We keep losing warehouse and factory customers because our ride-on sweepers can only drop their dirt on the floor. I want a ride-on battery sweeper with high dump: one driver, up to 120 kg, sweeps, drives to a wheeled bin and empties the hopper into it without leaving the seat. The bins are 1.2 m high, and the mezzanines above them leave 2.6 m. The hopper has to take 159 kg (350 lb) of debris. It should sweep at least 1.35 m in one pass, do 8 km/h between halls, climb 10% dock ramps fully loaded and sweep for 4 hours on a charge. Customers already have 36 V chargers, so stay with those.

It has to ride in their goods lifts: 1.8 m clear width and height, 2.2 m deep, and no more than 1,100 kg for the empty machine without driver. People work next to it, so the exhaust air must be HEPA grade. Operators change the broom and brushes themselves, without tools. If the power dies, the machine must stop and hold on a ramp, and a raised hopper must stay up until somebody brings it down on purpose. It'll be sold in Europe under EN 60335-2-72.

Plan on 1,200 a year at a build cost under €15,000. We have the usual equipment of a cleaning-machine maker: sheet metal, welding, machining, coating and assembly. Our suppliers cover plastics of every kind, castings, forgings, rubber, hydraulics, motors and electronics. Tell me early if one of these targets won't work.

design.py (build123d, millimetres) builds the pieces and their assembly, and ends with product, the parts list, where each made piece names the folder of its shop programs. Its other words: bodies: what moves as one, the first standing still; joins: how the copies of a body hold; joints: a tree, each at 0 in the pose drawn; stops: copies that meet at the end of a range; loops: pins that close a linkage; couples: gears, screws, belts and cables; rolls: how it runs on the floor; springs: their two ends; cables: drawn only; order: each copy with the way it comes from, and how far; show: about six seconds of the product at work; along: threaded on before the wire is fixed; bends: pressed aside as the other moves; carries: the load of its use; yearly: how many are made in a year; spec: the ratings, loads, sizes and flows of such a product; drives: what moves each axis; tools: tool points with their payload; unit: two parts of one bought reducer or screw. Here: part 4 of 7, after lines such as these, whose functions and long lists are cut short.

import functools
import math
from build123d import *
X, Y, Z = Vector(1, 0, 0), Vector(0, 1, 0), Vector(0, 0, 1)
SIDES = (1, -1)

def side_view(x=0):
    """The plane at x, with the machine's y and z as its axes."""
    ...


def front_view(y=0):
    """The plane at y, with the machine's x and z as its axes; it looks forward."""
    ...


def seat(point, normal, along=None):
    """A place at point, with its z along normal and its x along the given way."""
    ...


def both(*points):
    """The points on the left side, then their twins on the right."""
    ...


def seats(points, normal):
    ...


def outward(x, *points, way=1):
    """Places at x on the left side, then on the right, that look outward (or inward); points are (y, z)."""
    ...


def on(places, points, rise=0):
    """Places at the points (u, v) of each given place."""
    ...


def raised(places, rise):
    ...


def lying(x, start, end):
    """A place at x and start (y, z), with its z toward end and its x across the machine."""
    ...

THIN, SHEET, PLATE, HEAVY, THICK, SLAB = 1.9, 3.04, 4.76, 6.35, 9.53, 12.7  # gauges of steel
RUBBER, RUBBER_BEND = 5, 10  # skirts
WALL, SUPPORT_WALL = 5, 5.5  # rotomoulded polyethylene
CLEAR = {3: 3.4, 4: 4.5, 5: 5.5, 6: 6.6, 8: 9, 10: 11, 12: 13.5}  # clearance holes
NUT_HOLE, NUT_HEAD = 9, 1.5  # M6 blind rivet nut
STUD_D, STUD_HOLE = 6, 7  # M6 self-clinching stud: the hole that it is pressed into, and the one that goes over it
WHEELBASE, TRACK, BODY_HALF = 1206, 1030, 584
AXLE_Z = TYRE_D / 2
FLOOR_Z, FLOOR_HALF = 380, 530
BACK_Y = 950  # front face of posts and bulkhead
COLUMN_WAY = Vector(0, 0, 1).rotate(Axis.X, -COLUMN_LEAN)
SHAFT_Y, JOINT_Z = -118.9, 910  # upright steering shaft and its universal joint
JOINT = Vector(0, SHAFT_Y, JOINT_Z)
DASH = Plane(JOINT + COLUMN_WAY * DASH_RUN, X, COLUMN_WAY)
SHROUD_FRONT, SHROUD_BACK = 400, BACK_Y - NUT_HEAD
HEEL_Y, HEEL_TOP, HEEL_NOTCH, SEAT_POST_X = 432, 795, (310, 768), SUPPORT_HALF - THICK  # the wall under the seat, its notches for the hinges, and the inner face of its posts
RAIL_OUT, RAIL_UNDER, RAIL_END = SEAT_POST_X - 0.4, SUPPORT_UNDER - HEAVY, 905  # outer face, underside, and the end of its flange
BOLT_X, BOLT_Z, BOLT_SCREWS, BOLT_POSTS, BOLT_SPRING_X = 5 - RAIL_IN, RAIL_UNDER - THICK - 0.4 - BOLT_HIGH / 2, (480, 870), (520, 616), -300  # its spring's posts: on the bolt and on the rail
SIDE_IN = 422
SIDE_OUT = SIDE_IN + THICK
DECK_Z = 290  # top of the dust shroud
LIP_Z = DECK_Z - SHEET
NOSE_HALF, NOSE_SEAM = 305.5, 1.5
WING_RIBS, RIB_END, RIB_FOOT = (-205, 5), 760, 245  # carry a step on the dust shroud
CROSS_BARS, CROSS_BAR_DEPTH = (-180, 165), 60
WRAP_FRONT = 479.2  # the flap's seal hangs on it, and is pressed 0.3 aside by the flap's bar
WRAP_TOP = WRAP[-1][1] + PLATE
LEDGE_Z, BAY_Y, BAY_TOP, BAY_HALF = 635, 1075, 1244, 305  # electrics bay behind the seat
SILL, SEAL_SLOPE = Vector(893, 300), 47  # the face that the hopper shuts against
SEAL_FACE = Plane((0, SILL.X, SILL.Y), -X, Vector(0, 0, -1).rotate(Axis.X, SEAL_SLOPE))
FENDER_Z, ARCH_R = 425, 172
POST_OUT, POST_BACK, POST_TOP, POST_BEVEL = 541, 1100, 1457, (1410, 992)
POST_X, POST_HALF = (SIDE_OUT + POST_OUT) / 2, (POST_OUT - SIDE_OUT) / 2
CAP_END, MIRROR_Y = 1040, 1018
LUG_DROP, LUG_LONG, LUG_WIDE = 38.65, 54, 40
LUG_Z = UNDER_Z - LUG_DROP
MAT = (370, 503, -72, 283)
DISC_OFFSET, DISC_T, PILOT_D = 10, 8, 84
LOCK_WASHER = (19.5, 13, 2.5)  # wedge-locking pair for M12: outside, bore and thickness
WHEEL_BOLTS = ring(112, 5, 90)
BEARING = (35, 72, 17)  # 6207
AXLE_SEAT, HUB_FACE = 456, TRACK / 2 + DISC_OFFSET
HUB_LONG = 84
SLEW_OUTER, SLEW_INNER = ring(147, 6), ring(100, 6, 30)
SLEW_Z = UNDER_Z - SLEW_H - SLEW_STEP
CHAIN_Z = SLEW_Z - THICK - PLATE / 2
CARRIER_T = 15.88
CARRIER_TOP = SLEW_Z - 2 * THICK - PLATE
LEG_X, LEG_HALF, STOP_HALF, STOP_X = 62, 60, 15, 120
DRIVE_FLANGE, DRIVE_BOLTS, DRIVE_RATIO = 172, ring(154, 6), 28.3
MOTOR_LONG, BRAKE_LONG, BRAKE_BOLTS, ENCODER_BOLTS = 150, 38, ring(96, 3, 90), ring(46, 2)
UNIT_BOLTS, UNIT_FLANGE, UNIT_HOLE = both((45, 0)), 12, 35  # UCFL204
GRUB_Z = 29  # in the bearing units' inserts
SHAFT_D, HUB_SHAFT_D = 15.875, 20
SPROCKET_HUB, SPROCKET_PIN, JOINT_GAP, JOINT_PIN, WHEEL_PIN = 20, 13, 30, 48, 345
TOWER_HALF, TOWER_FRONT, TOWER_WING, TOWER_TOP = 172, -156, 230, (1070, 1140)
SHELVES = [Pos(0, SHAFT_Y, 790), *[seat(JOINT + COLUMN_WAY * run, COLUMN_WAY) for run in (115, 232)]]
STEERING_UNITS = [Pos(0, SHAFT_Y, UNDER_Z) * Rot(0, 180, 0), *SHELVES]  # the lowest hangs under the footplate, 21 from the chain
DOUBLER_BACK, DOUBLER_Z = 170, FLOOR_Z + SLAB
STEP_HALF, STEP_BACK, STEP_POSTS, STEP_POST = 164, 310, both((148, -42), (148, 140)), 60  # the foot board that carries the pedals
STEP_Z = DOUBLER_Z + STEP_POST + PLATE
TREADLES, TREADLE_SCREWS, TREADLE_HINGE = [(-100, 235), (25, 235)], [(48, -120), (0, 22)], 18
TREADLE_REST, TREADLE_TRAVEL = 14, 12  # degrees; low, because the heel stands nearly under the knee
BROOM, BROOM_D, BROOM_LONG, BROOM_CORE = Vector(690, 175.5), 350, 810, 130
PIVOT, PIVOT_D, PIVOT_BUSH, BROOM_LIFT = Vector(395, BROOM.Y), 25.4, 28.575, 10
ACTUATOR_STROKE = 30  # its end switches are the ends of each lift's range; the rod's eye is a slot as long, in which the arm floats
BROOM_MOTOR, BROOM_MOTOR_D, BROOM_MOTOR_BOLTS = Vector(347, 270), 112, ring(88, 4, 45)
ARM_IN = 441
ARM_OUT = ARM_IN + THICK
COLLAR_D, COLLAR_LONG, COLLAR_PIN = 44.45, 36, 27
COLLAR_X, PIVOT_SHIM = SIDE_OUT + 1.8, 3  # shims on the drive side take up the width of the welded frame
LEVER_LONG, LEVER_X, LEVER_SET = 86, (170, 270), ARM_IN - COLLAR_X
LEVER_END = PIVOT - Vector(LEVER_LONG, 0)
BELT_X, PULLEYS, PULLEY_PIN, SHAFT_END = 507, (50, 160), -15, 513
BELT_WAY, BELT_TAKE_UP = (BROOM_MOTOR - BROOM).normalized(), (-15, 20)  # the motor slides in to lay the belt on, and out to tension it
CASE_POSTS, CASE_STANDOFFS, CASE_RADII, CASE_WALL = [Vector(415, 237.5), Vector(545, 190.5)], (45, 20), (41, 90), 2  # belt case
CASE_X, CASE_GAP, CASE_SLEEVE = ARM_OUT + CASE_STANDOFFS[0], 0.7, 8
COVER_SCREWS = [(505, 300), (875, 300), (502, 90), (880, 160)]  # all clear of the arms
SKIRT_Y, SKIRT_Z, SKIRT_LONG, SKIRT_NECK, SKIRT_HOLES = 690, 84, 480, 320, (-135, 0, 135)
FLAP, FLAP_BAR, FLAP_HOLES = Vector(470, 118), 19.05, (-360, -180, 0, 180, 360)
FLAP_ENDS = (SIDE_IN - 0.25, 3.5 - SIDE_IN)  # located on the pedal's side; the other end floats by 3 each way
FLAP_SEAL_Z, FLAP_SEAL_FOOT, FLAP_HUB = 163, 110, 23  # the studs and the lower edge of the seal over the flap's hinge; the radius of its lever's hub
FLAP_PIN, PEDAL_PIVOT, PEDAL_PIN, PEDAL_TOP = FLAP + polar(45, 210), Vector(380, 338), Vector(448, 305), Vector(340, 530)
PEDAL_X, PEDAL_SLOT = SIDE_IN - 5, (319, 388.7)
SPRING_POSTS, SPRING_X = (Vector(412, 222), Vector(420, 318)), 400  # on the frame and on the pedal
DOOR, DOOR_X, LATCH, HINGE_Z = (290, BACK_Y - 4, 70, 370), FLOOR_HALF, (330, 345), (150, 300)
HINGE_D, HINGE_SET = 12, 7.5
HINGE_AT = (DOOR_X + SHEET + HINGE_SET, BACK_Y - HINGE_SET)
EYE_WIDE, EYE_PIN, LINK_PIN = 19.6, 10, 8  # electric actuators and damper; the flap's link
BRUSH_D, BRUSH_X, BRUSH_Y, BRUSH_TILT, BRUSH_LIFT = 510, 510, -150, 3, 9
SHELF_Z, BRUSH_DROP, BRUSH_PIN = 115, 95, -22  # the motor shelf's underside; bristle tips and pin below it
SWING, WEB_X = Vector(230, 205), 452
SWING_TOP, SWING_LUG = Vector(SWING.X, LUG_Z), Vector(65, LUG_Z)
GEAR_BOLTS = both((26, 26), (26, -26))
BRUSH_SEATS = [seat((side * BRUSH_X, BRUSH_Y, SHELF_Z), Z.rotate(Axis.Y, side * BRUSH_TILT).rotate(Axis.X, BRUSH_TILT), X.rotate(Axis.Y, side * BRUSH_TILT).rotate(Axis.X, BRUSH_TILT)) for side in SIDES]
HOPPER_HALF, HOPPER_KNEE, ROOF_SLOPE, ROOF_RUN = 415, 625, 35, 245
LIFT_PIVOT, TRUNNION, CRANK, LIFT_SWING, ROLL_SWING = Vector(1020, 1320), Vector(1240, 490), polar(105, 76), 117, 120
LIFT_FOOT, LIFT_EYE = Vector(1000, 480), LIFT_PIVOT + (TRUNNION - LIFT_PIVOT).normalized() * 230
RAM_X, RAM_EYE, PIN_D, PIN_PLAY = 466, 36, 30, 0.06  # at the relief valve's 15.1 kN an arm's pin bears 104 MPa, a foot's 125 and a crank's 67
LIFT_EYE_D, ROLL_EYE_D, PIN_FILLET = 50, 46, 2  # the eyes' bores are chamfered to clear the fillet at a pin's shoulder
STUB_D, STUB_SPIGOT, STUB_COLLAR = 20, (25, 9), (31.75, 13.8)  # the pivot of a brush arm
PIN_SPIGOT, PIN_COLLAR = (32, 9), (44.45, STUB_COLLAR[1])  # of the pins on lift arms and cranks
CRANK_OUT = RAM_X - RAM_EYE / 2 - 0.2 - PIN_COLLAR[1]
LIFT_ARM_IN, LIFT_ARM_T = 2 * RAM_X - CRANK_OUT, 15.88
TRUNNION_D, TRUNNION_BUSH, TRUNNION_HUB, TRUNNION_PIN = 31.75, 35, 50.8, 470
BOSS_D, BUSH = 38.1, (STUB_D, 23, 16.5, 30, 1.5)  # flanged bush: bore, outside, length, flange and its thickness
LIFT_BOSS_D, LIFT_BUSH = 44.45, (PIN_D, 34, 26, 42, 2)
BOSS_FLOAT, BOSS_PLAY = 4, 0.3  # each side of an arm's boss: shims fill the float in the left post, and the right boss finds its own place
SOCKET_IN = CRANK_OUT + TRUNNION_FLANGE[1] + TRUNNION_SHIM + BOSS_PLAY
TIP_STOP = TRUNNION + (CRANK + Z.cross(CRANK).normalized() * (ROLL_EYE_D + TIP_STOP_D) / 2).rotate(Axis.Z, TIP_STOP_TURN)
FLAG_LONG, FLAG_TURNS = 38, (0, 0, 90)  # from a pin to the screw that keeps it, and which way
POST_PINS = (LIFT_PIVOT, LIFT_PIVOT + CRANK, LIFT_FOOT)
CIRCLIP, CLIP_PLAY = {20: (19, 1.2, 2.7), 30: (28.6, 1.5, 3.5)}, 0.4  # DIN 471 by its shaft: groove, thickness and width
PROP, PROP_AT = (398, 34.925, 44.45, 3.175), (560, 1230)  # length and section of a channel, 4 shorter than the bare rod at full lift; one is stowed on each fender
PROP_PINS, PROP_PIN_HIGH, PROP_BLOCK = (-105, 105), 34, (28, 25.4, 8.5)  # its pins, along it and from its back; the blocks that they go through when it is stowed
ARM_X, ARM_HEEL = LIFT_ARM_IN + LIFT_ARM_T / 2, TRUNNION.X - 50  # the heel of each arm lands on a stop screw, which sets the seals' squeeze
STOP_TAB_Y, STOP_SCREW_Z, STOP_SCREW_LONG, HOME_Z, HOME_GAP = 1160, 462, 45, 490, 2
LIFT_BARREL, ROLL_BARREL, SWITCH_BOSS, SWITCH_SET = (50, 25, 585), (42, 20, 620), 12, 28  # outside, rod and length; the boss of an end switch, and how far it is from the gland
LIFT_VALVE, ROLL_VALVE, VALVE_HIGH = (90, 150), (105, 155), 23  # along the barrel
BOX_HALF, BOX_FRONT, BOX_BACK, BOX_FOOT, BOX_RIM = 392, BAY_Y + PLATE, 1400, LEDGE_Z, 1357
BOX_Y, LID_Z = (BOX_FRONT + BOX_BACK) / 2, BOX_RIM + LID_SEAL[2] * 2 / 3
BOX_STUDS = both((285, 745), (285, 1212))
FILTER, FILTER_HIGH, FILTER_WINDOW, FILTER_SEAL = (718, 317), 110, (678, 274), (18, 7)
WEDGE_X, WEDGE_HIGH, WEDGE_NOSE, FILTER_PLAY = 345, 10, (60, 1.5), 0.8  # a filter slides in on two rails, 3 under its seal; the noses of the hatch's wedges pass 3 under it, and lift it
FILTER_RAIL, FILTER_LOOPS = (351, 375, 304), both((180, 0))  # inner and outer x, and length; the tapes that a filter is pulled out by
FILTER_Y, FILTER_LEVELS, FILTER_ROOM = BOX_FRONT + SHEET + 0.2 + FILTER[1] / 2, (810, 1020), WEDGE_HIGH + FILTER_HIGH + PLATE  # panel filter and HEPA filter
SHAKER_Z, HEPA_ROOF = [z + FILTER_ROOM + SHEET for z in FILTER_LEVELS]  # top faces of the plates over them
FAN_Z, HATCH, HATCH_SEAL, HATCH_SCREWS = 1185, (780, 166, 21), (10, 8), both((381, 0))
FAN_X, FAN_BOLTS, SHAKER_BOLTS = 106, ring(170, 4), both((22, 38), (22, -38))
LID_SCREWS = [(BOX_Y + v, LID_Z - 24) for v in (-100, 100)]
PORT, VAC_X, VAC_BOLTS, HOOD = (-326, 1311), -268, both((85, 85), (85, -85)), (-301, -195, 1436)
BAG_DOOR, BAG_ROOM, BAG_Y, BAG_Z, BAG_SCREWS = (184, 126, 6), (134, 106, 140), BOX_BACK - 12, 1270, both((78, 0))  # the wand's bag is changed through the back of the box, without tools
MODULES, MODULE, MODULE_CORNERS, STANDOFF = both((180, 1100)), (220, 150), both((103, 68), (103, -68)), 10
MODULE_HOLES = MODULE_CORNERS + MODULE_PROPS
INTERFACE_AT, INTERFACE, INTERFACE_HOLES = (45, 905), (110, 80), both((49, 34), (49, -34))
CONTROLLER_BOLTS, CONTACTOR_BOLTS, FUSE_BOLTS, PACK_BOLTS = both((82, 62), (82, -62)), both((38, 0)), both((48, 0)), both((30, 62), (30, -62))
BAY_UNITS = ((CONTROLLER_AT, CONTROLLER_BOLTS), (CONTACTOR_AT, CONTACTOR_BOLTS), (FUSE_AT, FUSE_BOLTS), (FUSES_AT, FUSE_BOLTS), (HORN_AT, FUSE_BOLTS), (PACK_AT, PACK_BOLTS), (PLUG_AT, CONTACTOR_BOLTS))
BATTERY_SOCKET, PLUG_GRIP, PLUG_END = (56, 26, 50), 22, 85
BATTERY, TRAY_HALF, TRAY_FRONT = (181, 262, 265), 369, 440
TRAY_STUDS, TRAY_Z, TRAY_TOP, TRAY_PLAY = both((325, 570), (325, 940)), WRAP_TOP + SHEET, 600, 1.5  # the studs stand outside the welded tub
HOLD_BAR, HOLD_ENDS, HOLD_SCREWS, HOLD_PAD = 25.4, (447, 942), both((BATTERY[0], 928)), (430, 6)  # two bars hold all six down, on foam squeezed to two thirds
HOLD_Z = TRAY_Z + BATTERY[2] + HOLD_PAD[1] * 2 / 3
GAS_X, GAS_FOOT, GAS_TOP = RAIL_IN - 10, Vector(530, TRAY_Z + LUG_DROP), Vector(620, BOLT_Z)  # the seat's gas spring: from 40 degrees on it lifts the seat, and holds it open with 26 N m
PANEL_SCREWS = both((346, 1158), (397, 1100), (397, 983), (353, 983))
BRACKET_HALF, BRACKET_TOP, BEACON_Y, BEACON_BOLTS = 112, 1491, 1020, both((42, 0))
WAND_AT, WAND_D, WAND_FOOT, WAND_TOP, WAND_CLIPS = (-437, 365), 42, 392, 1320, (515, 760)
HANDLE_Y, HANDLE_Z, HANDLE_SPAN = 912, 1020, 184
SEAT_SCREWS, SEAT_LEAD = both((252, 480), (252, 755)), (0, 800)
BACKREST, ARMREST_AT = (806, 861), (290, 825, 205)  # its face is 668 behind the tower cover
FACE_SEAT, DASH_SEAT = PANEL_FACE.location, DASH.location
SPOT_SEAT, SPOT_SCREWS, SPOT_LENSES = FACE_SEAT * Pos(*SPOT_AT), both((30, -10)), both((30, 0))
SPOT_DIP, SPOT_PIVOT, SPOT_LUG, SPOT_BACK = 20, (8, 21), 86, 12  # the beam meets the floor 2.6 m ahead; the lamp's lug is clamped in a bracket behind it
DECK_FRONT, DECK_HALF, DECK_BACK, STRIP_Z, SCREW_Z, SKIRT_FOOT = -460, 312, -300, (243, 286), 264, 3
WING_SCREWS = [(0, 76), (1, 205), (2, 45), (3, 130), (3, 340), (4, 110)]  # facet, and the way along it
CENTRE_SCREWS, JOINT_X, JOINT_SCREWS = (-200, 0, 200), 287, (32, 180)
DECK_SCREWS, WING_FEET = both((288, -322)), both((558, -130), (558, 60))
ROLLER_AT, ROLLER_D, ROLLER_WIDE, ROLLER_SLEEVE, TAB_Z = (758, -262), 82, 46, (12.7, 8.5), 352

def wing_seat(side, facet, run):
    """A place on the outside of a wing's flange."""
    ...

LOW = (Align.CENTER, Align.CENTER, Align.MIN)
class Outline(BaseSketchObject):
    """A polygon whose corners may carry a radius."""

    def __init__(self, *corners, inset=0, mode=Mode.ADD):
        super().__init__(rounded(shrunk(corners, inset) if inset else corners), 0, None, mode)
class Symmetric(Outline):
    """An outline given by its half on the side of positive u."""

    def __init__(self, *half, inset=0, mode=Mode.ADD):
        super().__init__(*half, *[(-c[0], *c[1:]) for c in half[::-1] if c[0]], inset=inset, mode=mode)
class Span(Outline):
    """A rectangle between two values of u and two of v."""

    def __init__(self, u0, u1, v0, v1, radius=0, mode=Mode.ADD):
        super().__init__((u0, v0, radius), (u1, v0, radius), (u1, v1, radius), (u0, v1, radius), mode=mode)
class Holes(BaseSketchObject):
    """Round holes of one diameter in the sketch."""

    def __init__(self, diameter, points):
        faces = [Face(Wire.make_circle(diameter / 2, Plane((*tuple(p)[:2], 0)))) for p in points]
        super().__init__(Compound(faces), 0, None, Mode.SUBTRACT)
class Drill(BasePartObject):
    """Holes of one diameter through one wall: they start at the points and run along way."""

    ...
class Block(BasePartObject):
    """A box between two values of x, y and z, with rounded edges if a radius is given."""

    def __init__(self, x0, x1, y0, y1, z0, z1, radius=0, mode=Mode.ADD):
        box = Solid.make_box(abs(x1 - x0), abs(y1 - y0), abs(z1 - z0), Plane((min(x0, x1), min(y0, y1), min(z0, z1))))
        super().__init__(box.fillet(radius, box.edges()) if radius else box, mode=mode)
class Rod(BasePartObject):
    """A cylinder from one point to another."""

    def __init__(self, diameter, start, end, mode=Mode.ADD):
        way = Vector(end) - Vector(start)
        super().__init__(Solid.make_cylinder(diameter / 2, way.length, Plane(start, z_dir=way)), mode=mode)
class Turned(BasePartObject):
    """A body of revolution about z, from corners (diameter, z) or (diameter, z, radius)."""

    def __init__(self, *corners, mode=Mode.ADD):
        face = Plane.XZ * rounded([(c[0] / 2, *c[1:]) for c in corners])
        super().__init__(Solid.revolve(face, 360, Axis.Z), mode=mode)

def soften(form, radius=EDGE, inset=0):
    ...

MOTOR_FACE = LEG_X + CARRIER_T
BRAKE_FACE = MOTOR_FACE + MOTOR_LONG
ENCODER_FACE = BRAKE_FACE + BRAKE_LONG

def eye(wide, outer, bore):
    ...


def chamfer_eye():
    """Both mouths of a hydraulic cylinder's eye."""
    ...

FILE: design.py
def make_actuator():
    """Its eye is at the origin, and the rod leaves along z."""
    with BuildPart() as case:
        Block(-EYE_WIDE / 2, EYE_WIDE / 2, -9, 9, 0, 24)
        eye(EYE_WIDE, 21, EYE_PIN + 0.05)
        Block(-20, 20, -20, 65, 23, 52, 5)
        Rod(36, Z * 50, Z * 125)
        Rod(38, (0, 44, 50), (0, 44, 115))
        Drill(18.1, [Z * 125], -Z, 85)
    return case.part


def make_actuator_rod():
    """The arm's pin lies at the near end of the slot, at the origin, while the rod lifts it; on the floor it floats in the slot."""
    with BuildPart() as rod:
        Rod(18, Z * -100, Z * -EYE_PIN / 2 - Z)
        with BuildSketch(side_view()):
            with Locations((0, ACTUATOR_STROKE / 2)):
                SlotOverall(ACTUATOR_STROKE + 21, 21, rotation=90)
                SlotOverall(ACTUATOR_STROKE + EYE_PIN + 0.05, EYE_PIN + 0.05, rotation=90, mode=Mode.SUBTRACT)
        extrude(amount=EYE_WIDE / 2, both=True)
    return rod.part


def make_rod(d, long, wide, outer, bore):
    """The rod of a damper or cylinder, with its eye at the origin."""
    with BuildPart() as rod:
        Rod(d, Z * -long, Z * -(bore / 2 + 0.5))
        eye(wide, outer, bore)
    return rod.part


def make_barrel(outer, rod, long, wide, eye_d, bore):
    """The barrel of a damper or cylinder, with its eye at the origin."""
    with BuildPart() as barrel:
        Rod(min(wide, eye_d) - 3, Z * (bore / 2 + 0.5), Z * 28)
        eye(wide, eye_d, bore)
        Turned((0, 26), (outer, 26, 3), (outer, long, 2), (rod + 0.1, long), (rod + 0.1, 40), (0, 40))
    return barrel.part


def switch_seat(barrel):
    """The face of the boss for a cylinder's end switch."""
    return seat((0, -barrel[0] / 2 - SWITCH_BOSS, barrel[2] - SWITCH_SET), -Y)


def make_cylinder(barrel, eye_d, valve):
    """The holding valve is a block on the barrel and shuts both sides, so no hose carries the load, and the hopper stays pressed on its seals. A boss at the gland takes the switch that senses the piston there."""
    boss = switch_seat(barrel).position
    with BuildPart() as cylinder:
        add(make_barrel(*barrel, RAM_EYE, eye_d, PIN_D + 0.04))
        chamfer_eye()
        Block(-RAM_EYE / 2, RAM_EYE / 2, -barrel[0] / 2 - VALVE_HIGH, -barrel[1] / 2 - 2, *valve, 2)
        Rod(20, boss + Y * (SWITCH_BOSS + 4), boss)
        Drill(12, [boss], Y, SWITCH_BOSS)
    return cylinder.part


def make_lift_rod():
    with BuildPart() as rod:
        add(make_rod(LIFT_BARREL[1], 560, RAM_EYE, LIFT_EYE_D, PIN_D + 0.04))
        chamfer_eye()
    return rod.part


def make_roll_rod():
    """Its eye is screwed on and locked by a nut; it sets the hopper square on its seals."""
    with BuildPart() as rod:
        add(make_rod(ROLL_BARREL[1], 330, RAM_EYE, ROLL_EYE_D, PIN_D + 0.04))
        chamfer_eye()
        Rod(26, Z * -36, Z * -18)
        with BuildSketch(Plane.XY.offset(-36)):
            RegularPolygon(13.5, 6, major_radius=False)
        extrude(amount=-9)
    return rod.part


def make_gear_motor():
    """z = 0 is its foot; the shaft points down."""
    with BuildPart() as motor:
        with BuildSketch():
            RectangleRounded(72, 72, 6)
        extrude(amount=66)
        Rod(62, (0, 30, 35), (0, 170, 35))
        Turned((0, 0), (19.1, 0), (19.1, 20), (50.2, 20), (50.2, 40), (19.1, 40), (19.1, 60), (0, 60), mode=Mode.SUBTRACT)
        Drill(6, [(*p, 0) for p in GEAR_BOLTS], Z, 13)
    return motor.part


def make_gear_motor_shaft():
    with BuildPart() as shaft:
        Turned((0, -50), (19, -50), (19, 20.1), (50, 20.1), (50, 39.9), (19, 39.9), (19, 58), (0, 58))
        Drill(8, [(10, 0, BRUSH_PIN - HEAVY)], -X, 20)
    return shaft.part


def make_side_brush():
    with BuildPart() as brush:
        Turned((19.2, -10), (40, -10), (40, -34), (150, -34), (250, -50), (BRUSH_D, -BRUSH_DROP + 4), (BRUSH_D - 4, -BRUSH_DROP), (400, -BRUSH_DROP), (190, -56), (19.2, -48))
        with PolarLocations(BRUSH_D / 2 - 50, 48):  # gaps between the tufts
            Box(130, 4, 400, mode=Mode.SUBTRACT)
        Drill(8, [(20, 0, BRUSH_PIN)], -X, 40)
    return brush.part


def make_hinge_half(pinned):
    """Weld-on hinge; z = 0 is where the halves meet, and the wing points along x."""
    with BuildPart() as half:
        with BuildSketch():
            Circle(HINGE_D / 2)
            Span(0, HINGE_SET, -2.5, 2.5)
        extrude(amount=-40 if pinned else 40)
        Cylinder(3.5 if pinned else 3.55, 25 if pinned else 27, align=LOW, mode=Mode.ADD if pinned else Mode.SUBTRACT)
    return half.part


def make_thumb_screw(d, long=9):
    with BuildPart() as screw:
        Turned((0, -long), (d, -long), (d, 0), (2 * d, 0), (2 * d, 4), (24, 4), (24, 11, 1.5), (0, 11))
    return screw.part


# ---------------------------------------------------------------- bought units: air and electrics


def make_filter(high, pleats):
    with BuildPart() as panel:
        Box(*FILTER, high, align=LOW)
        with Locations((0, 0, high)):
            with GridLocations((FILTER[0] - 40) / pleats, 0, pleats, 1):
                Box((FILTER[0] - 40) / pleats / 2, FILTER[1] - 56, 1.6 * high, mode=Mode.SUBTRACT)
        with BuildSketch(Plane.XY.offset(high / 2)):  # pull tapes
            with Locations(*[(x, FILTER[1] / 2) for x, _ in FILTER_LOOPS]):
                RectangleRounded(70, 9, 4)
                RectangleRounded(68, 7, 3, mode=Mode.SUBTRACT)
        extrude(amount=min(12, high / 2 - 1), both=True)
    return panel.part


def make_shaker_motor():
    with BuildPart() as motor:
        Block(-32, 32, -46, 46, 0, 5)
        Block(-30, 30, -15, 15, 4, 20)
        Rod(52, (-45, 0, 36), (45, 0, 36))
        Rod(8.1, (-40, 0, 36), (46, 0, 36), mode=Mode.SUBTRACT)
        Rod(31, (-30, 0, 36), (30, 0, 36), mode=Mode.SUBTRACT)
        Drill(STUD_HOLE, [(*p, 0) for p in SHAKER_BOLTS], Z, 5)
    return motor.part


def make_shaker_rotor():
    with BuildPart() as rotor:
        Turned((0, -38), (8, -38), (8, -29.9), (30, -29.9), (30, 29.9), (8, 29.9), (8, 66), (0, 66))
    return rotor.part


def make_fan_housing():
    with BuildPart() as fan:
        Turned((50, 0), (190, 0), (190, 5), (146, 5), (146, 62, 6), (92, 62), (92, 150, 8), (0, 150), (0, 140), (10.1, 140), (10.1, 125), (51, 125), (51, 75), (10.1, 75), (10.1, 54), (138, 54), (138, 6), (50, 6))
        with PolarLocations(71, 8):
            with Locations((0, 0, 42)):
                Box(14, 26, 14, mode=Mode.SUBTRACT)
        Drill(STUD_HOLE, [(*p, 0) for p in FAN_BOLTS], Z, 5)
    return fan.part


def make_impeller():
    with BuildPart() as impeller:
        Turned((0, 30), (124, 30), (124, 32), (10, 32), (10, 75.1), (50, 75.1), (50, 124.9), (10, 124.9), (10, 138), (0, 138))
        with PolarLocations(42, 9):
            with Locations(Pos(0, 0, 20.5) * Rot(0, 0, 35)):
                Box(42, 1.5, 21)
    return impeller.part


def make_wand_vacuum():
    """z = 0 is its top, under the lid."""
    inlet, mouth = (PORT[0] - VAC_X, PORT[1] - LID_Z), Plane((0, BAG_Y - BOX_Y, BAG_Z - LID_Z), X, Y)
    with BuildPart() as unit:
        with BuildSketch():
            RectangleRounded(200, 200, 14)
        extrude(amount=-170)
        with BuildSketch(mouth):
            RectangleRounded(*BAG_DOOR[:2], 10)
        extrude(amount=-60)
        with BuildSketch(mouth):  # the bag's room
            RectangleRounded(*BAG_ROOM[:2], 10)
        extrude(amount=-BAG_ROOM[2], mode=Mode.SUBTRACT)
        Drill(6, [mouth.from_local_coords(p) for p in BAG_SCREWS], -Y, 14)
        Rod(48, (inlet[0], -95, inlet[1]), (inlet[0], BOX_FRONT + 8 - BOX_Y, inlet[1]))
        Drill(38, [(inlet[0], BOX_FRONT + 8 - BOX_Y, inlet[1])], Y, 60)
        Drill(6, [(*p, 0) for p in VAC_BOLTS], -Z, 10)
        Drill(60, [((HOOD[0] + HOOD[1]) / 2 - VAC_X, 0, 0)], -Z, 20)
    return unit.part


def make_bag_door():
    """Its plug carries a lip seal, which isn't drawn."""
    with BuildPart() as door:
        with BuildSketch():
            RectangleRounded(*BAG_DOOR[:2], 10)
            Holes(CLEAR[6], BAG_SCREWS)
        extrude(amount=BAG_DOOR[2])
        with BuildSketch():
            RectangleRounded(BAG_ROOM[0] - 0.6, BAG_ROOM[1] - 0.6, 10)
        extrude(amount=-6)
    return door.part


def make_hose_cuff():
    with BuildPart() as cuff:
        Turned((32, -35), (38, -35), (38, 0), (62, 0), (62, 30, 6), (46, 30), (44, 60), (32, 60))
    return cuff.part


def bay_unit(size, bolts):
    """A case on a flange with holes."""
    with BuildPart() as unit:
        with BuildSketch():
            RectangleRounded(max(size[0], 2 * bolts[0][0] + 16), max(size[1], 2 * bolts[0][1] + 16), 4)
            Holes(STUD_HOLE, bolts)
        extrude(amount=4)
        Block(-size[0] / 2, size[0] / 2, -size[1] / 2, size[1] / 2, 1, size[2], 3)
    return unit.part


def make_propel_controller():
    with BuildPart() as unit:
        add(bay_unit((148, 140, 55), CONTROLLER_BOLTS))
        with Locations((0, -45, 54)):
            with GridLocations(26, 0, 5, 1):  # B+, B-, U, V, W
                Cylinder(8, 12, align=LOW)
        Block(-35, 35, 30, 55, 54, 70)  # signal socket
    return unit.part


def make_contactor():
    return bay_unit((56, 90, 60), CONTACTOR_BOLTS)


def make_fuse_holder():
    return bay_unit((78, 36, 32), FUSE_BOLTS)


def make_fuse_block():
    return bay_unit((78, 60, 32), FUSE_BOLTS)


def make_horn():
    with BuildPart() as horn:
        add(bay_unit((40, 30, 14), FUSE_BOLTS))
        Turned((0, 12), (78, 12), (78, 34, 6), (30, 42), (0, 42))
    return horn.part


def make_battery_socket():
    wide, high, long = BATTERY_SOCKET
    with BuildPart() as socket:
        add(bay_unit(BATTERY_SOCKET, CONTACTOR_BOLTS))
        Block(3 - wide / 2, wide / 2 - 3, 3 - high / 2, high / 2 - 3, long - PLUG_GRIP, long, mode=Mode.SUBTRACT)
    return socket.part


def make_battery_plug():
    """It ends the batteries' leads, and is moved from the machine's socket to the charger's."""
    wide, high, long = BATTERY_SOCKET
    with BuildPart() as plug:
        Block(3 - wide / 2, wide / 2 - 3, 3 - high / 2, high / 2 - 3, long - PLUG_GRIP, long + 4)
        Block(-wide / 2, wide / 2, -high / 2, high / 2, long, PLUG_END, 3)
        with BuildSketch(side_view()):  # pull handle
            Span(high / 2 - 2, high / 2 + 32, PLUG_END - 38, PLUG_END - 3, 6)
            Span(high / 2 + 2, high / 2 + 26, PLUG_END - 32, PLUG_END - 9, 3, mode=Mode.SUBTRACT)
        extrude(amount=8, both=True)
    return plug.part


def make_power_pack():
    with BuildPart() as pack:
        add(bay_unit((84, 104, 108), PACK_BOLTS))
        Rod(104, (-230, 0, 58), (-40, 0, 58))  # motor
        Rod(108, (40, 0, 58), (250, 0, 58))  # tank
        Rod(30, (200, 50, 58), (200, 72, 58))  # filler
        Rod(26, (0, -10, 100), (0, -10, 128))  # hand pump, with the socket for its lever
        Rod(16, (0, -10, 119), (0, 34, 119))
        Drill(12, [(0, 34, 119)], -Y, 26)
    return pack.part


def make_battery():
    wide, long, high = BATTERY
    with BuildPart() as battery:
        with BuildSketch():
            RectangleRounded(wide - 1, long, 8)
        extrude(amount=high)
        with Locations((0, 0, high)):
            with GridLocations(0, 87, 1, 3):
                Cylinder(17, 12, align=LOW)
            with Locations((55, 100), (-55, -100)):
                Cylinder(9, 18, align=LOW)
    return battery.part


def make_proximity_switch(reach):
    """z = 0 is the face of its nut, from which it reaches in."""
    with BuildPart() as switch:
        Turned((0, -reach), (12, -reach), (12, 0), (17, 0), (17, 4), (12, 4), (12, 30), (0, 30))
    return switch.part


def make_control(kind):
    """A 22 mm panel device; z = 0 is the panel's face."""
    tops = {"button": [(24, 6), (24, 9, 2), (0, 9)], "stop": [(20, 6), (20, 18), (40, 18), (40, 30, 8), (0, 30)], "gauge": [(38, 6), (38, 10, 2), (0, 10)]}
    with BuildPart() as control:
        Turned((0, -40), (20, -40), (20, -14), (22, -14), (22, 0), (29, 0), (29, 6), *tops.get(kind, [(0, 6)]))
        if kind in ("selector", "key"):
            Block(-3 if kind == "selector" else -1.2, 3 if kind == "selector" else 1.2, -12, 12, 5, 24 if kind == "selector" else 32, 1)
    return control.part


# ---------------------------------------------------------------- bought units: outside


def make_seat():
    with BuildPart() as chair:
        with BuildSketch():
            Span(-266, 266, 460, 820, 14)
            Holes(CLEAR[8], SEAT_SCREWS)
            Holes(10, [SEAT_LEAD])
        extrude(amount=4)
        Block(-236, 236, 425, BACKREST[0] + 16, 2, 80, 34)  # cushion
        with BuildPart() as back:
            with BuildSketch(front_view(BACKREST[1])):
                Symmetric((216, 40, 40), (216, 470, 150))
            extrude(amount=BACKREST[1] - BACKREST[0])
            soften(back, 24)
        Block(-60, 60, 800, 820, 2, 60)
        for side in SIDES:  # belt reel and buckle
            Rod(52, (side * 225, 700, 56), (side * 318, 700, 56))
            Rod(64, (side * 200, *ARMREST_AT[1:]), (side * (ARMREST_AT[0] - 28), *ARMREST_AT[1:]))
    return chair.part


def make_armrest():
    """The origin is its pivot."""
    with BuildPart() as rest:
        Rod(70, X * -28, X * 28)
        Block(-28, 28, -290, 10, 8, 44, 12)
    return rest.part


def make_grab_handle():
    half = HANDLE_SPAN / 2
    with BuildPart() as handle:
        with BuildSketch(side_view()):
            Symmetric((half + 26, 0), (half + 26, 6), (half - 14, 54, 40))
            Symmetric((half - 14, -1), (half - 34, 35, 25), mode=Mode.SUBTRACT)
        extrude(amount=12, both=True)
        Drill(CLEAR[6], [(0, side * half, 0) for side in SIDES], Z, 6)
        Drill(13, [(0, side * half, 6.5) for side in SIDES], Z, 60)
    return handle.part


def make_beacon_base():
    with BuildPart() as base:
        Turned((20, 0), (122, 0), (122, 6), (102, 44), (0, 44), (0, 14), (20, 14))
        Drill(6, [(*p, 0) for p in BEACON_BOLTS], Z, 15)
    return base.part


def make_beacon_lens():
    with BuildPart() as lens:
        Turned((0, 44), (96, 44), (84, 100, 9), (0, 100))
    return lens.part


def make_mirror():
    with BuildPart() as glass:
        Turned((0, -12), (8, -12), (8, 0), (36, 0), (36, 8), (18, 12), (18, 50), (0, 50))
        Block(-27, 27, -12, 12, 22, 40, 6)  # clamp of the ball joint
        with BuildPart() as head:
            with BuildSketch(front_view(10)):
                with Locations((0, 92)):
                    Ellipse(74, 49)
            extrude(amount=26)
            fillet(head.edges().group_by(Axis.Y)[0], 14)
    return glass.part


def make_spotlight():
    """The origin is its pivot."""
    seat_z = SPOT_BACK + 24
    with BuildPart() as lamp:
        with BuildSketch(Plane.XY.offset(SPOT_BACK)):
            RectangleRounded(136, 103, 50)
        extrude(amount=32)
        fillet(lamp.edges().group_by(Axis.Z)[-1], 6)
        with BuildSketch(side_view()):
            Outline((-9, -9, 8), (9, -9, 8), (9, SPOT_BACK + 1), (-9, SPOT_BACK + 1))
        extrude(amount=SPOT_LUG / 2, both=True)
        for side in SIDES:
            Drill(6, [X * side * SPOT_LUG / 2], X * -side, 14)
        Drill(48, [(*p, seat_z + 0.5) for p in SPOT_LENSES], Z, 10)
        with Locations(*[(*p, seat_z) for p in SPOT_LENSES]):  # catches the lens
            Cylinder(24.5, 3, align=LOW, mode=Mode.SUBTRACT)
    return lamp.part


def make_spot_lens():
    with BuildPart() as lens:
        Turned((0, 0), (47.4, 0), (48.7, 2.8), (47.8, 2.8), (47.8, 8), (36, 12, 14), (0, 12))
    return lens.part


def make_head_lamp():
    with BuildPart() as lamp:
        Turned((0, -22), (23, -22), (23, -12), (24.7, -THIN - WALL - 0.3), (23.7, -THIN - WALL - 0.3), (23.7, 0), (38, 0), (38, 8, 4), (24, 8), (22, 6), (16, 6), (12, 10, 3), (0, 10))
    return lamp.part


def make_wand():
    top = WAND_TOP - WAND_FOOT
    with BuildPart() as wand:
        Turned((36, 0), (40, 0), (52, 25), (52, 100), (WAND_D, 105), (WAND_D, 572), (54, 580), (56, 680), (WAND_D, 686), (WAND_D, top), (36, top))
    return wand.part


def make_wand_clip():
    centre = SHROUD_FRONT - WAND_AT[1]
    with BuildPart() as clip:
        with BuildSketch(Plane.XZ):
            with Locations((0, centre)):
                Circle(WAND_D / 2 + 3)
            Span(-12, 12, NUT_HEAD, centre - 15)
            Holes(WAND_D, [(0, centre)])
            Span(-30, 30, centre + 5.5, centre + 30, mode=Mode.SUBTRACT)
        extrude(amount=12, both=True)
        Drill(CLEAR[6], [Z * NUT_HEAD], Z, 6)
        Drill(12, [Z * (NUT_HEAD + 6.5)], Z, 12)
    return clip.part


def make_corner_roller():
    low, high = 8, 8 + ROLLER_WIDE
    with BuildPart() as roller:
        Turned((12.9, 0.3), (26, 0.3), (26, low), (ROLLER_D, low, 5), (ROLLER_D, high, 5), (26, high), (26, TAB_Z - DECK_Z - 0.3), (12.9, TAB_Z - DECK_Z - 0.3))
    return roller.part


# ---------------------------------------------------------------- where the copies stand; the left side comes first

HERE, FLIP = Location(), Rot(180, 0, 0)


def at(x, point):
    return Pos(x, point.X, point.Y)


def across(x, point=Vector()):
    return [at(side * x, point) for side in SIDES]


def turned_over(x, y, z, turn):
    return [Pos(x, y, z), Pos(x, y, z) * Rot(*turn)]


def rod_end(x, start, end):
    return lying(x, start, end) * Pos(0, 0, (end - start).length)


def in_bay(*points):
    return seats([(x, BAY_Y, z) for x, z in points], -Y)


def on_dash(*points):
    return on([DASH_SEAT], points, NUT_HEAD + SHEET)


INSERTS = [STEERING_UNITS[0] * Rot(0, 0, 90), *SHELVES, *outward(ARM_OUT, BROOM)]
REAR_AXLE, ROLL_FOOT, ROLL_EYE, RAMS = Vector(WHEELBASE, AXLE_Z), LIFT_PIVOT + CRANK, TRUNNION + CRANK, (RAM_X, -RAM_X)
HUBS, DRIVE, COLUMN = outward(AXLE_SEAT, REAR_AXLE), [seat(Z * AXLE_Z, X)], seat(JOINT, COLUMN_WAY)
WHEELS = outward(TRACK / 2, REAR_AXLE) + [seat(Z * AXLE_Z, -X, -Y)]
ARM_PINS, CRANK_PINS = outward(LIFT_ARM_IN, LIFT_EYE, way=-1), outward(CRANK_OUT, ROLL_EYE)
COLLARS = [(COLLAR_X, 1), (-COLLAR_X - PIVOT_SHIM, -1), *[(x, 1) for x in LEVER_X]]

BROOM_SEAT, MOTOR_SEAT = seat((0, BROOM.X, BROOM.Y), X), seat((-ARM_IN, BROOM_MOTOR.X, BROOM_MOTOR.Y), -X, (0, BELT_WAY.X, BELT_WAY.Y))
LEVER_TOP, SWING_X, BOSS_IN = Vector(LEVER_END.X, LUG_Z), SIDE_OUT + STUB_COLLAR[1] + 0.2, SIDE_OUT + HEAVY + BOSS_FLOAT + BOSS_PLAY + LIFT_BUSH[4]
ACTUATORS = [(side * (WEB_X + HEAVY + 10), SWING_LUG, SWING_TOP) for side in SIDES] + [(LEVER_X[0] + LEVER_SET - 10, LEVER_TOP, LEVER_END)]
DAMPER = (LEVER_X[1] + LEVER_SET - 10, LEVER_TOP, LEVER_END)
SKIRTS = [seat((side * x, SKIRT_Y, SKIRT_Z), X * side * way, Y * side * way) for x, way in ((SIDE_OUT, -1), (DOOR_X + SHEET, 1)) for side in SIDES]
CROSS_SKIRTS = seats([(0, FLAP.X - FLAP_BAR / 2, FLAP.Y), (0, SILL.X - PLATE, FLAP.Y)], -Y)
FLAP_SEAL = seat((0, WRAP_FRONT, FLAP_SEAL_Z), Y, -X)
FILTERS, SHAKER_SEAT = [Pos(0, FILTER_Y, z + WEDGE_HIGH) for z in FILTER_LEVELS], Pos(0, BOX_Y, SHAKER_Z)
HATCHES = seats([(0, BOX_BACK, z + FILTER_ROOM / 2) for z in FILTER_LEVELS], Y)
CASE_SEATS, STEP_SEATS = seats([(-ARM_OUT, p.X, p.Y) for p in CASE_POSTS], -X), seats([(*p, DOUBLER_Z) for p in STEP_POSTS], Z)
TREADLE_SEATS = [Pos(*p, STEP_Z) for p in TREADLES]
LIFT_SEATS, ROLL_SEATS = [lying(x, LIFT_FOOT, LIFT_EYE) for x in RAMS], [lying(x, ROLL_FOOT, ROLL_EYE) for x in RAMS]
HOME_REACH = ARM_HEEL - HOME_GAP - STOP_TAB_Y
SHAKER, FAN = seat((0, BOX_Y, SHAKER_Z + 36), X), Pos(FAN_X, BOX_Y, FAN_Z)
PROP_SEATS = [seat((*p, FENDER_Z + PROP[2]), -Z, Y) for p in both(PROP_AT)]
BAG_SEAT = seat((VAC_X, BAG_Y, BAG_Z), Y)
LATCH_ENDS = [Vector(BOLT_SPRING_X, y + way * 4, BOLT_Z) for y, way in zip(BOLT_POSTS, SIDES)]
INTERFACE_SEAT = seat((TOWER_HALF - PLATE, *INTERFACE_AT), -X, -Y)
BOARD_FEET = on(in_bay(*MODULES), MODULE_HOLES) + on([INTERFACE_SEAT], INTERFACE_HOLES)
COVER_FEET = on(in_bay(*MODULES), MODULE_CORNERS, STANDOFF + 1.6)
# Studs and weld nuts, by the piece that carries them: the face they stand on, and for a stud the sheet that it goes through and what its nut clamps.
STUDS = {
    "Broom wrap-1": (seats([(*p, WRAP_TOP) for p in TRAY_STUDS], Z), PLATE, SHEET),
    "Bay wall-1": ([place for where, bolts in BAY_UNITS for place in on(in_bay(where), bolts)], PLATE, 4),
    "Filter box-1": (seats([(x, BOX_FRONT, z) for x, z in BOX_STUDS], -Y), SHEET, PLATE),
    "Shaker frame-1": (on([SHAKER_SEAT], SHAKER_BOLTS), SHEET, 5),
    "Fan plate-1": (on([FAN], FAN_BOLTS), SHEET, 5),
}
SKIRT_STUDS = {host: (on([skirt], [(u, 0) for u in SKIRT_HOLES]), SHEET, RUBBER + SHEET) for host, skirt in zip(("Broom cover-1", "Broom cover-2", "Broom door-1", "Broom door-2"), SKIRTS)}
SKIRT_STUDS["Seal frame-1"] = (on(CROSS_SKIRTS[1:], [(u, 0) for u in FLAP_HOLES]), PLATE, RUBBER + SHEET)
SKIRT_STUDS["Broom wrap-1"] = (on([FLAP_SEAL], [(u, 0) for u in FLAP_HOLES]), PLATE, RUBBER + SHEET)
WELD_NUTS = {
    "Nose-1": seats([(*p, LIP_Z - HEAVY) for p in DECK_SCREWS], -Z),
    "Filter box back-1": on(HATCHES, HATCH_SCREWS),
    "Box lid-1": outward(BOX_HALF - 2 * SHEET - 0.3, *LID_SCREWS, way=-1),
}
for k, (side, hand) in enumerate(zip(SIDES, ("Left", "Right"))):
    WELD_NUTS[f"{hand} apron-1"] = seats([(*p, LIP_Z - HEAVY) for p in WING_FEET if p[0] * side > 0], -Z)
    WELD_NUTS[f"Jamb-{k + 1}"] = seats([(x, BACK_Y + HEAVY, z) for x, z in PANEL_SCREWS if x * side > 0], Y)
    WELD_NUTS[f"{hand} seat hinge-1"] = seats([(*p, RAIL_UNDER) for p in SEAT_SCREWS if p[0] * side > 0], -Z)
WELD_NUTS["Post cap-1"] = [seat((POST_X, MIRROR_Y, POST_TOP - PLATE), -Z)]
WELD_NUTS["Battery stop-1"] = seats([(*p, HOLD_Z - SHEET) for p in HOLD_SCREWS], -Z)
FLAGS = [seat((side * POST_OUT, p.X, p.Y), X * side, Y.rotate(Axis.X, turn)) for side in SIDES for p, turn in zip(POST_PINS, FLAG_TURNS)]
ROLLERS = [Pos(x, y, DECK_Z) for x, y in both(ROLLER_AT)]
SKIRT_SCREWS = [(wing_seat(side, *screw) * Pos(0, 0, RUBBER + SHEET), RUBBER + 2 * SHEET) for side in SIDES for screw in WING_SCREWS]
SKIRT_SCREWS += [(seat((x, DECK_FRONT, SCREW_Z), -Y), RUBBER + 2 * SHEET) for x in CENTRE_SCREWS]
SKIRT_SCREWS += [(seat((x, DECK_FRONT - RUBBER, z), -Y), 2 * RUBBER + SHEET) for x, z in both(*[(JOINT_X, z) for z in JOINT_SCREWS])]


PLACES = {
    # frame
    "Footplate": [HERE],
    "Floor doubler": [HERE],
    "Nose": [HERE],
    "Corner nose": across((FLOOR_HALF + NOSE_HALF + NOSE_SEAM) / 2),
    "Left apron": [HERE],
    "Right apron": [HERE],
    "Wing rib": [place for y in WING_RIBS for place in turned_over(0, y, 0, (0, 0, 180))],
    "Side plate": across(SIDE_IN + THICK / 2)[:1],
    "Drive side plate": across(SIDE_IN + THICK / 2)[1:],
    "Cross bar": [Pos(0, y, 0) for y in CROSS_BARS],
    "Broom wrap": [HERE],
    "Seal frame": [HERE],
    "Bulkhead": [HERE],
    "Bay wall": [HERE],
    "Jamb": turned_over(0, BACK_Y + HEAVY / 2, 0, (0, 0, 180)),
    "Seat rest": turned_over(0, 0, RAIL_UNDER - THICK / 2, (0, 180, 0)),
    "Left fender": [HERE],
    "Right fender": [HERE],
    "Left post": [HERE],
    "Right post": [HERE],
    "Post cheek": across(SIDE_OUT + HEAVY / 2),
    "Post cap": across(POST_X),
    "Lug": across(WEB_X + HEAVY - THICK / 2, SWING_LUG) + [Pos(x + LEVER_SET + THICK / 2, LEVER_END.X, LUG_Z) for x in LEVER_X] + [Pos(x, -STOP_HALF - LUG_WIDE / 2, LUG_Z) for x, in both((STOP_X,))],
    "Stop tab": [Pos(*p) for p in both((ARM_X, STOP_TAB_Y))],
    "Heel panel": [HERE],
    "Seat post": across(SEAT_POST_X + THICK / 2),
    "Tower": [HERE],
    "Bearing shelf": SHELVES,
    "Stub axle": outward(SIDE_OUT, REAR_AXLE),
    "Axle doubler": across(SIDE_OUT + SLAB / 2, REAR_AXLE),
    "Stub pin": outward(SIDE_OUT, SWING),
    "Clinch stud": [place for places, sheet, _ in STUDS.values() for place in raised(places, -sheet)],
    "Stud nut": [place for places, _, grip in STUDS.values() for place in raised(places, grip)],
    "Skirt stud": [place for places, sheet, _ in SKIRT_STUDS.values() for place in raised(places, -sheet)],
    "Strip nut": [place for places, _, grip in SKIRT_STUDS.values() for place in raised(places, grip)],
    "Weld nut": [place for places in WELD_NUTS.values() for place in places],
    "Battery tray": [HERE],
    "Battery frame": [HERE],
    "Battery stop": [HERE],
    "Gas spring lug": [at(GAS_X - 10 - THICK / 2, GAS_FOOT) * FLIP],
    "Floor mat": [Pos(*p) for p in both(((MAT[0] + MAT[1]) / 2, (MAT[2] + MAT[3]) / 2, FLOOR_Z))],
    # wheels
    "Wheel hub": HUBS,
    "Hub spacer": raised(HUBS, BEARING[2]),
    "Axle washer": raised(HUBS, HUB_LONG - 4),
    "Axle lock washer": raised(HUBS, HUB_LONG - 4 + PLATE),
    "Axle bolt": raised(HUBS, HUB_LONG - 4 + PLATE + LOCK_WASHER[2]),
    "Wheel bearing outer": HUBS + raised(HUBS, HUB_LONG - 4 - BEARING[2]),
    "Wheel bearing inner": HUBS + raised(HUBS, HUB_LONG - 4 - BEARING[2]),
    "Tyre": WHEELS,
    "Wheel disc": WHEELS,
    "Wheel lock washer": on(WHEELS, WHEEL_BOLTS, DISC_OFFSET + DISC_T),
    "Wheel bolt": on(WHEELS, WHEEL_BOLTS, DISC_OFFSET + DISC_T + LOCK_WASHER[2]),
    # drive unit and steering
    "Carrier top": [Pos(0, 0, CARRIER_TOP)],
    "Carrier leg": raised(DRIVE, LEG_X),
    "Carrier gusset": [Pos(0, side * (LEG_HALF + SLAB / 2), 0) for side in SIDES],
    "Slewing spacer": [Pos(0, 0, CARRIER_TOP), Pos(0, 0, SLEW_Z - THICK)],
    "Chain wheel": [Pos(0, 0, CHAIN_Z)],
    "Slewing outer": [Pos(0, 0, SLEW_Z)],
    "Slewing inner": [Pos(0, 0, SLEW_Z)],
    "Slewing screw": seats([(*p, DOUBLER_Z) for p in SLEW_OUTER], Z),
    "Carrier screw": seats([(*p, CARRIER_TOP - CARRIER_T) for p in SLEW_INNER], -Z),
    "Gearbox case": DRIVE,
    "Gearbox hub": DRIVE,
    "Sun gear": DRIVE,
    "Drive stator": DRIVE,
    "Drive rotor": DRIVE,
    "Drive screw": on(DRIVE, DRIVE_BOLTS, MOTOR_FACE + 10),
    "Parking brake": raised(DRIVE, BRAKE_FACE),
    "Brake screw": on(DRIVE, BRAKE_BOLTS, ENCODER_FACE),
    "Encoder": raised(DRIVE, ENCODER_FACE),
    "Encoder screw": on(DRIVE, ENCODER_BOLTS, ENCODER_FACE + 3),
    "Steering bearing": STEERING_UNITS,
    "Steering bearing insert": INSERTS[:4],
    "Steering bearing screw": on(STEERING_UNITS, UNIT_BOLTS, UNIT_FLANGE),
    "Steering bearing nut": [p * FLIP for p in on(STEERING_UNITS, UNIT_BOLTS, -HEAVY)],
    "Grub screw": [place * Pos(0, d / 2 + 6, GRUB_Z) * Rot(-90, 0, 0) for place, d in zip(INSERTS, [SHAFT_D] * 4 + [HUB_SHAFT_D] * 2)],
    "Steering shaft": [Pos(0, SHAFT_Y, CHAIN_Z)],
    "Steering column": [COLUMN],
    "Small sprocket": [Pos(0, SHAFT_Y, CHAIN_Z)],
    "Chain": [Pos(0, SHAFT_Y, CHAIN_Z) * Rot(0, 0, 90)],
    "Joint yoke": [Pos(JOINT), seat(JOINT, -COLUMN_WAY, DASH.y_dir)],
    "Joint cross": [COLUMN],
    "Sprocket pin": [seat((0, SHAFT_Y, CHAIN_Z - SPROCKET_PIN), X)],
    "Joint pin": [seat(JOINT - Z * JOINT_PIN, X), seat(JOINT + COLUMN_WAY * JOINT_PIN, DASH.y_dir)],
    "Steering wheel pin": [seat(JOINT + COLUMN_WAY * WHEEL_PIN, X)],
    "Steering wheel": [COLUMN],
    "Foot board": [HERE],
    "Board post": STEP_SEATS,
    "Board post screw": [place * Pos(0, 0, STEP_POST + PLATE + THIN * (place.position.Y < 0)) for place in STEP_SEATS],
    "Treadle base": TREADLE_SEATS,
    "Treadle": [place * Pos(0, 0, TREADLE_HINGE) * Rot(-TREADLE_REST, 0, 0) for place in TREADLE_SEATS],
    "Treadle screw": on(TREADLE_SEATS, TREADLE_SCREWS, 6),
    # main broom
    "Pivot shaft": [at(0, PIVOT)],
    "Pivot bush": outward(SIDE_OUT, PIVOT),
    "Pivot shim": outward(COLLAR_X - 0.1, PIVOT)[1:],
    "Pivot collar": [seat((x, PIVOT.X, PIVOT.Y), X * way, Y * way) for x, way in COLLARS],
    "Idler arm": [at(ARM_IN + THICK / 2, PIVOT)],
    "Drive arm": [at(-ARM_IN - THICK / 2, PIVOT)],
    "Broom lever": [at(x + LEVER_SET, PIVOT) for x in LEVER_X],
    "Collar pin": [at(x + way * COLLAR_PIN, PIVOT) for x, way in COLLARS[1:]],
    "Idler pin": [seat((COLLAR_X + COLLAR_PIN, PIVOT.X, PIVOT.Y + COLLAR_D / 2), Z)],
    "Broom bearing": outward(ARM_OUT, BROOM),
    "Broom bearing insert": outward(ARM_OUT, BROOM),
    "Broom bearing screw": on(outward(ARM_OUT, BROOM), UNIT_BOLTS, UNIT_FLANGE),
    "Broom hub": outward(BROOM_LONG / 2, BROOM),
    "Broom core": [BROOM_SEAT],
    "Bristle row": [BROOM_SEAT * Rot(0, 0, 45 * k) for k in range(8)],
    "Broom motor": [MOTOR_SEAT],
    "Broom rotor": outward(ARM_IN, BROOM_MOTOR)[1:],
    "Broom motor screw": on([MOTOR_SEAT], BROOM_MOTOR_BOLTS, THICK),
    "Motor pulley": outward(BELT_X, BROOM_MOTOR)[1:],
    "Broom pulley": outward(BELT_X, BROOM)[1:],
    "Pulley pin": [seat((-BELT_X - PULLEY_PIN, p.X, p.Y), -Y) for p in (BROOM_MOTOR, BROOM)],
    "Belt": [Pos(-BELT_X, 0, 0)],
    "Belt plate": [Pos(-CASE_X - THIN, 0, 0)],
    "Belt guard": [Pos(-CASE_X - THIN, 0, 0)],
    "Plate standoff": CASE_SEATS,
    "Guard standoff": raised(CASE_SEATS, CASE_STANDOFFS[0] + THIN),
    "Guard sleeve": raised(CASE_SEATS, sum(CASE_STANDOFFS) + THIN),
    "Guard screw": raised(CASE_SEATS, sum(CASE_STANDOFFS) + THIN + CASE_WALL),
    "Actuator": [lying(x, a, b) for x, a, b in ACTUATORS],
    "Actuator rod": [rod_end(x, a, b) for x, a, b in ACTUATORS],
    "Damper": [lying(*DAMPER)],
    "Damper rod": [rod_end(*DAMPER)],
    "Eye screw": [seat((x + way * 10, p.X, p.Y), X * way) for (x, *ends), way in zip(ACTUATORS + [DAMPER], (1, -1, -1, -1)) for p in ends],
    "Eye nut": outward(WEB_X, SWING_TOP, way=-1),
    "Broom cover": across(SIDE_OUT + SHEET / 2),
    "Broom cover screw": outward(SIDE_OUT + SHEET, *COVER_SCREWS)[4:],
    "Cover knob": outward(SIDE_OUT + SHEET, *COVER_SCREWS)[:4],
    "Side skirt": SKIRTS,
    "Side skirt strip": raised(SKIRTS, RUBBER),
    "Cross skirt": CROSS_SKIRTS,
    "Flap seal": [FLAP_SEAL],
    "Cross skirt strip": raised([*CROSS_SKIRTS, FLAP_SEAL], RUBBER),
    "Cross skirt screw": on(CROSS_SKIRTS[:1], [(u, 0) for u in FLAP_HOLES], RUBBER + SHEET),
    "Flap bar": [at(0, FLAP)],
    "Flap lever": [at(PEDAL_X, FLAP)],
    "Flap screw": outward(FLAP_ENDS[0] + 10, FLAP)[:1],
    "Flap float screw": outward(16 - FLAP_ENDS[1], FLAP)[1:],
    "Flap link": [lying(PEDAL_X - THICK / 2 - 5, FLAP_PIN, PEDAL_PIN)],
    "Flap pedal": [at(PEDAL_X, PEDAL_PIVOT)],
    "Pedal screw": [seat((SIDE_IN - 10, PEDAL_PIVOT.X, PEDAL_PIVOT.Y), -X)],
    "Link screw": [seat((PEDAL_X - THICK / 2 - 10, p.X, p.Y), -X) for p in (FLAP_PIN, PEDAL_PIN)],
    "Spring post": [seat((x, p.X, p.Y), -X) for x, p in zip((SIDE_IN, PEDAL_X - THICK / 2), SPRING_POSTS)],
    "Pedal spring": [lying(SPRING_X, *SPRING_POSTS) * Pos(0, 0, 4)],
    "Pedal pad": [seat((PEDAL_X - THICK / 2, PEDAL_TOP.X, PEDAL_TOP.Y), -X)],
    "Broom door": across(DOOR_X + SHEET / 2),
    "Hinge pin": [Pos(x, y, z) * Rot(0, 0, 90) for x, y in both(HINGE_AT) for z in HINGE_Z],
    "Hinge socket": [Pos(x, y, z) * Rot(0, 0, 180 * (x > 0)) for x, y in both(HINGE_AT) for z in HINGE_Z],
    "Door knob": outward(DOOR_X + SHEET, LATCH),
    # side brushes
    "Left brush arm": [HERE],
    "Right brush arm": [HERE],
    "Brush arm boss": outward(SWING_X + BUSH[4], SWING),
    "Brush arm bush": outward(SWING_X + BUSH[4], SWING, way=-1) + outward(SWING_X + RAM_EYE - BUSH[4], SWING),
    "Stub clip": outward(SIDE_OUT + STUB_COLLAR[1] + RAM_EYE + CLIP_PLAY + 0.05, SWING),
    "Gear motor": raised(BRUSH_SEATS, HEAVY),
    "Gear motor shaft": raised(BRUSH_SEATS, HEAVY),
    "Gear motor screw": [p * FLIP for p in on(BRUSH_SEATS, GEAR_BOLTS)],
    "Side brush": BRUSH_SEATS,
    "Brush pin": [p * Pos(side * 20, 0, BRUSH_PIN) * Rot(0, side * 90, 0) for p, side in zip(BRUSH_SEATS, SIDES)],
    # hopper and lift
    "Hopper pan": [HERE],
    "Hopper roof": [HERE],
    "Hopper side": across(HOPPER_HALF - SHEET / 2),
    "Hopper hub": outward(CRANK_OUT - 45, TRUNNION),
    "Hopper crank": across(CRANK_OUT - SLAB / 2, TRUNNION),
    "Crank pin": CRANK_PINS,
    "Trunnion bush": outward(CRANK_OUT, TRUNNION),
    "Trunnion shim": outward(SOCKET_IN, TRUNNION, way=-1),
    "Trunnion shaft": [at(0, TRUNNION)],
    "Lift arm": across(ARM_X, LIFT_PIVOT),
    "Lift arm boss": outward(BOSS_IN, LIFT_PIVOT),
    "Arm pin": ARM_PINS,
    "Eye clip": raised(ARM_PINS + CRANK_PINS, PIN_COLLAR[1] + RAM_EYE + CLIP_PLAY + 0.05),
    "Tip stop": outward(LIFT_ARM_IN + LIFT_ARM_T, TIP_STOP, way=-1),
    "Trunnion socket": outward(SOCKET_IN, TRUNNION),
    "Trunnion pin": [seat((x, TRUNNION.X, TRUNNION.Y), Y) for x, in both((TRUNNION_PIN,))],
    "Lift arm bush": outward(BOSS_IN, LIFT_PIVOT, way=-1) + outward(2 * POST_X - BOSS_IN, LIFT_PIVOT),
    "Boss shim": [seat((POST_X + way * (POST_HALF - HEAVY), LIFT_PIVOT.X, LIFT_PIVOT.Y), X * -way) for way in SIDES],
    "Lift cylinder": LIFT_SEATS,
    "Lift rod": [rod_end(x, LIFT_FOOT, LIFT_EYE) for x in RAMS],
    "Roll cylinder": ROLL_SEATS,
    "Roll rod": [rod_end(x, ROLL_FOOT, ROLL_EYE) for x in RAMS],
    "Post pin": outward(POST_OUT, *POST_PINS, way=-1),
    "Pin flag": FLAGS,
    "Flag screw": on(FLAGS, [(FLAG_LONG, 0)], PLATE),
    "Short sleeve": outward(SIDE_OUT + HEAVY, ROLL_FOOT, LIFT_FOOT),
    "Long sleeve": outward(POST_OUT - HEAVY, ROLL_FOOT, LIFT_FOOT, way=-1),
    "Hopper prop": PROP_SEATS,
    "Prop block": [Pos(x, y + u, FENDER_Z + PROP_BLOCK[1] / 2) for x, y in both(PROP_AT) for u in PROP_PINS],
    "Prop pin": outward(PROP_AT[0] + PROP[1] / 2, *[(PROP_AT[1] + u, FENDER_Z + PROP[2] - PROP_PIN_HIGH) for u in PROP_PINS]),
    "Hopper seal": [SEAL_FACE.location],
    "Stop screw": seats(both((ARM_X, ARM_HEEL - STOP_SCREW_LONG, STOP_SCREW_Z)), -Y),
    "Stop nut": seats(both((ARM_X, STOP_TAB_Y, STOP_SCREW_Z)), -Y),
    "Home switch": seats(both((ARM_X, STOP_TAB_Y, HOME_Z)), -Y),
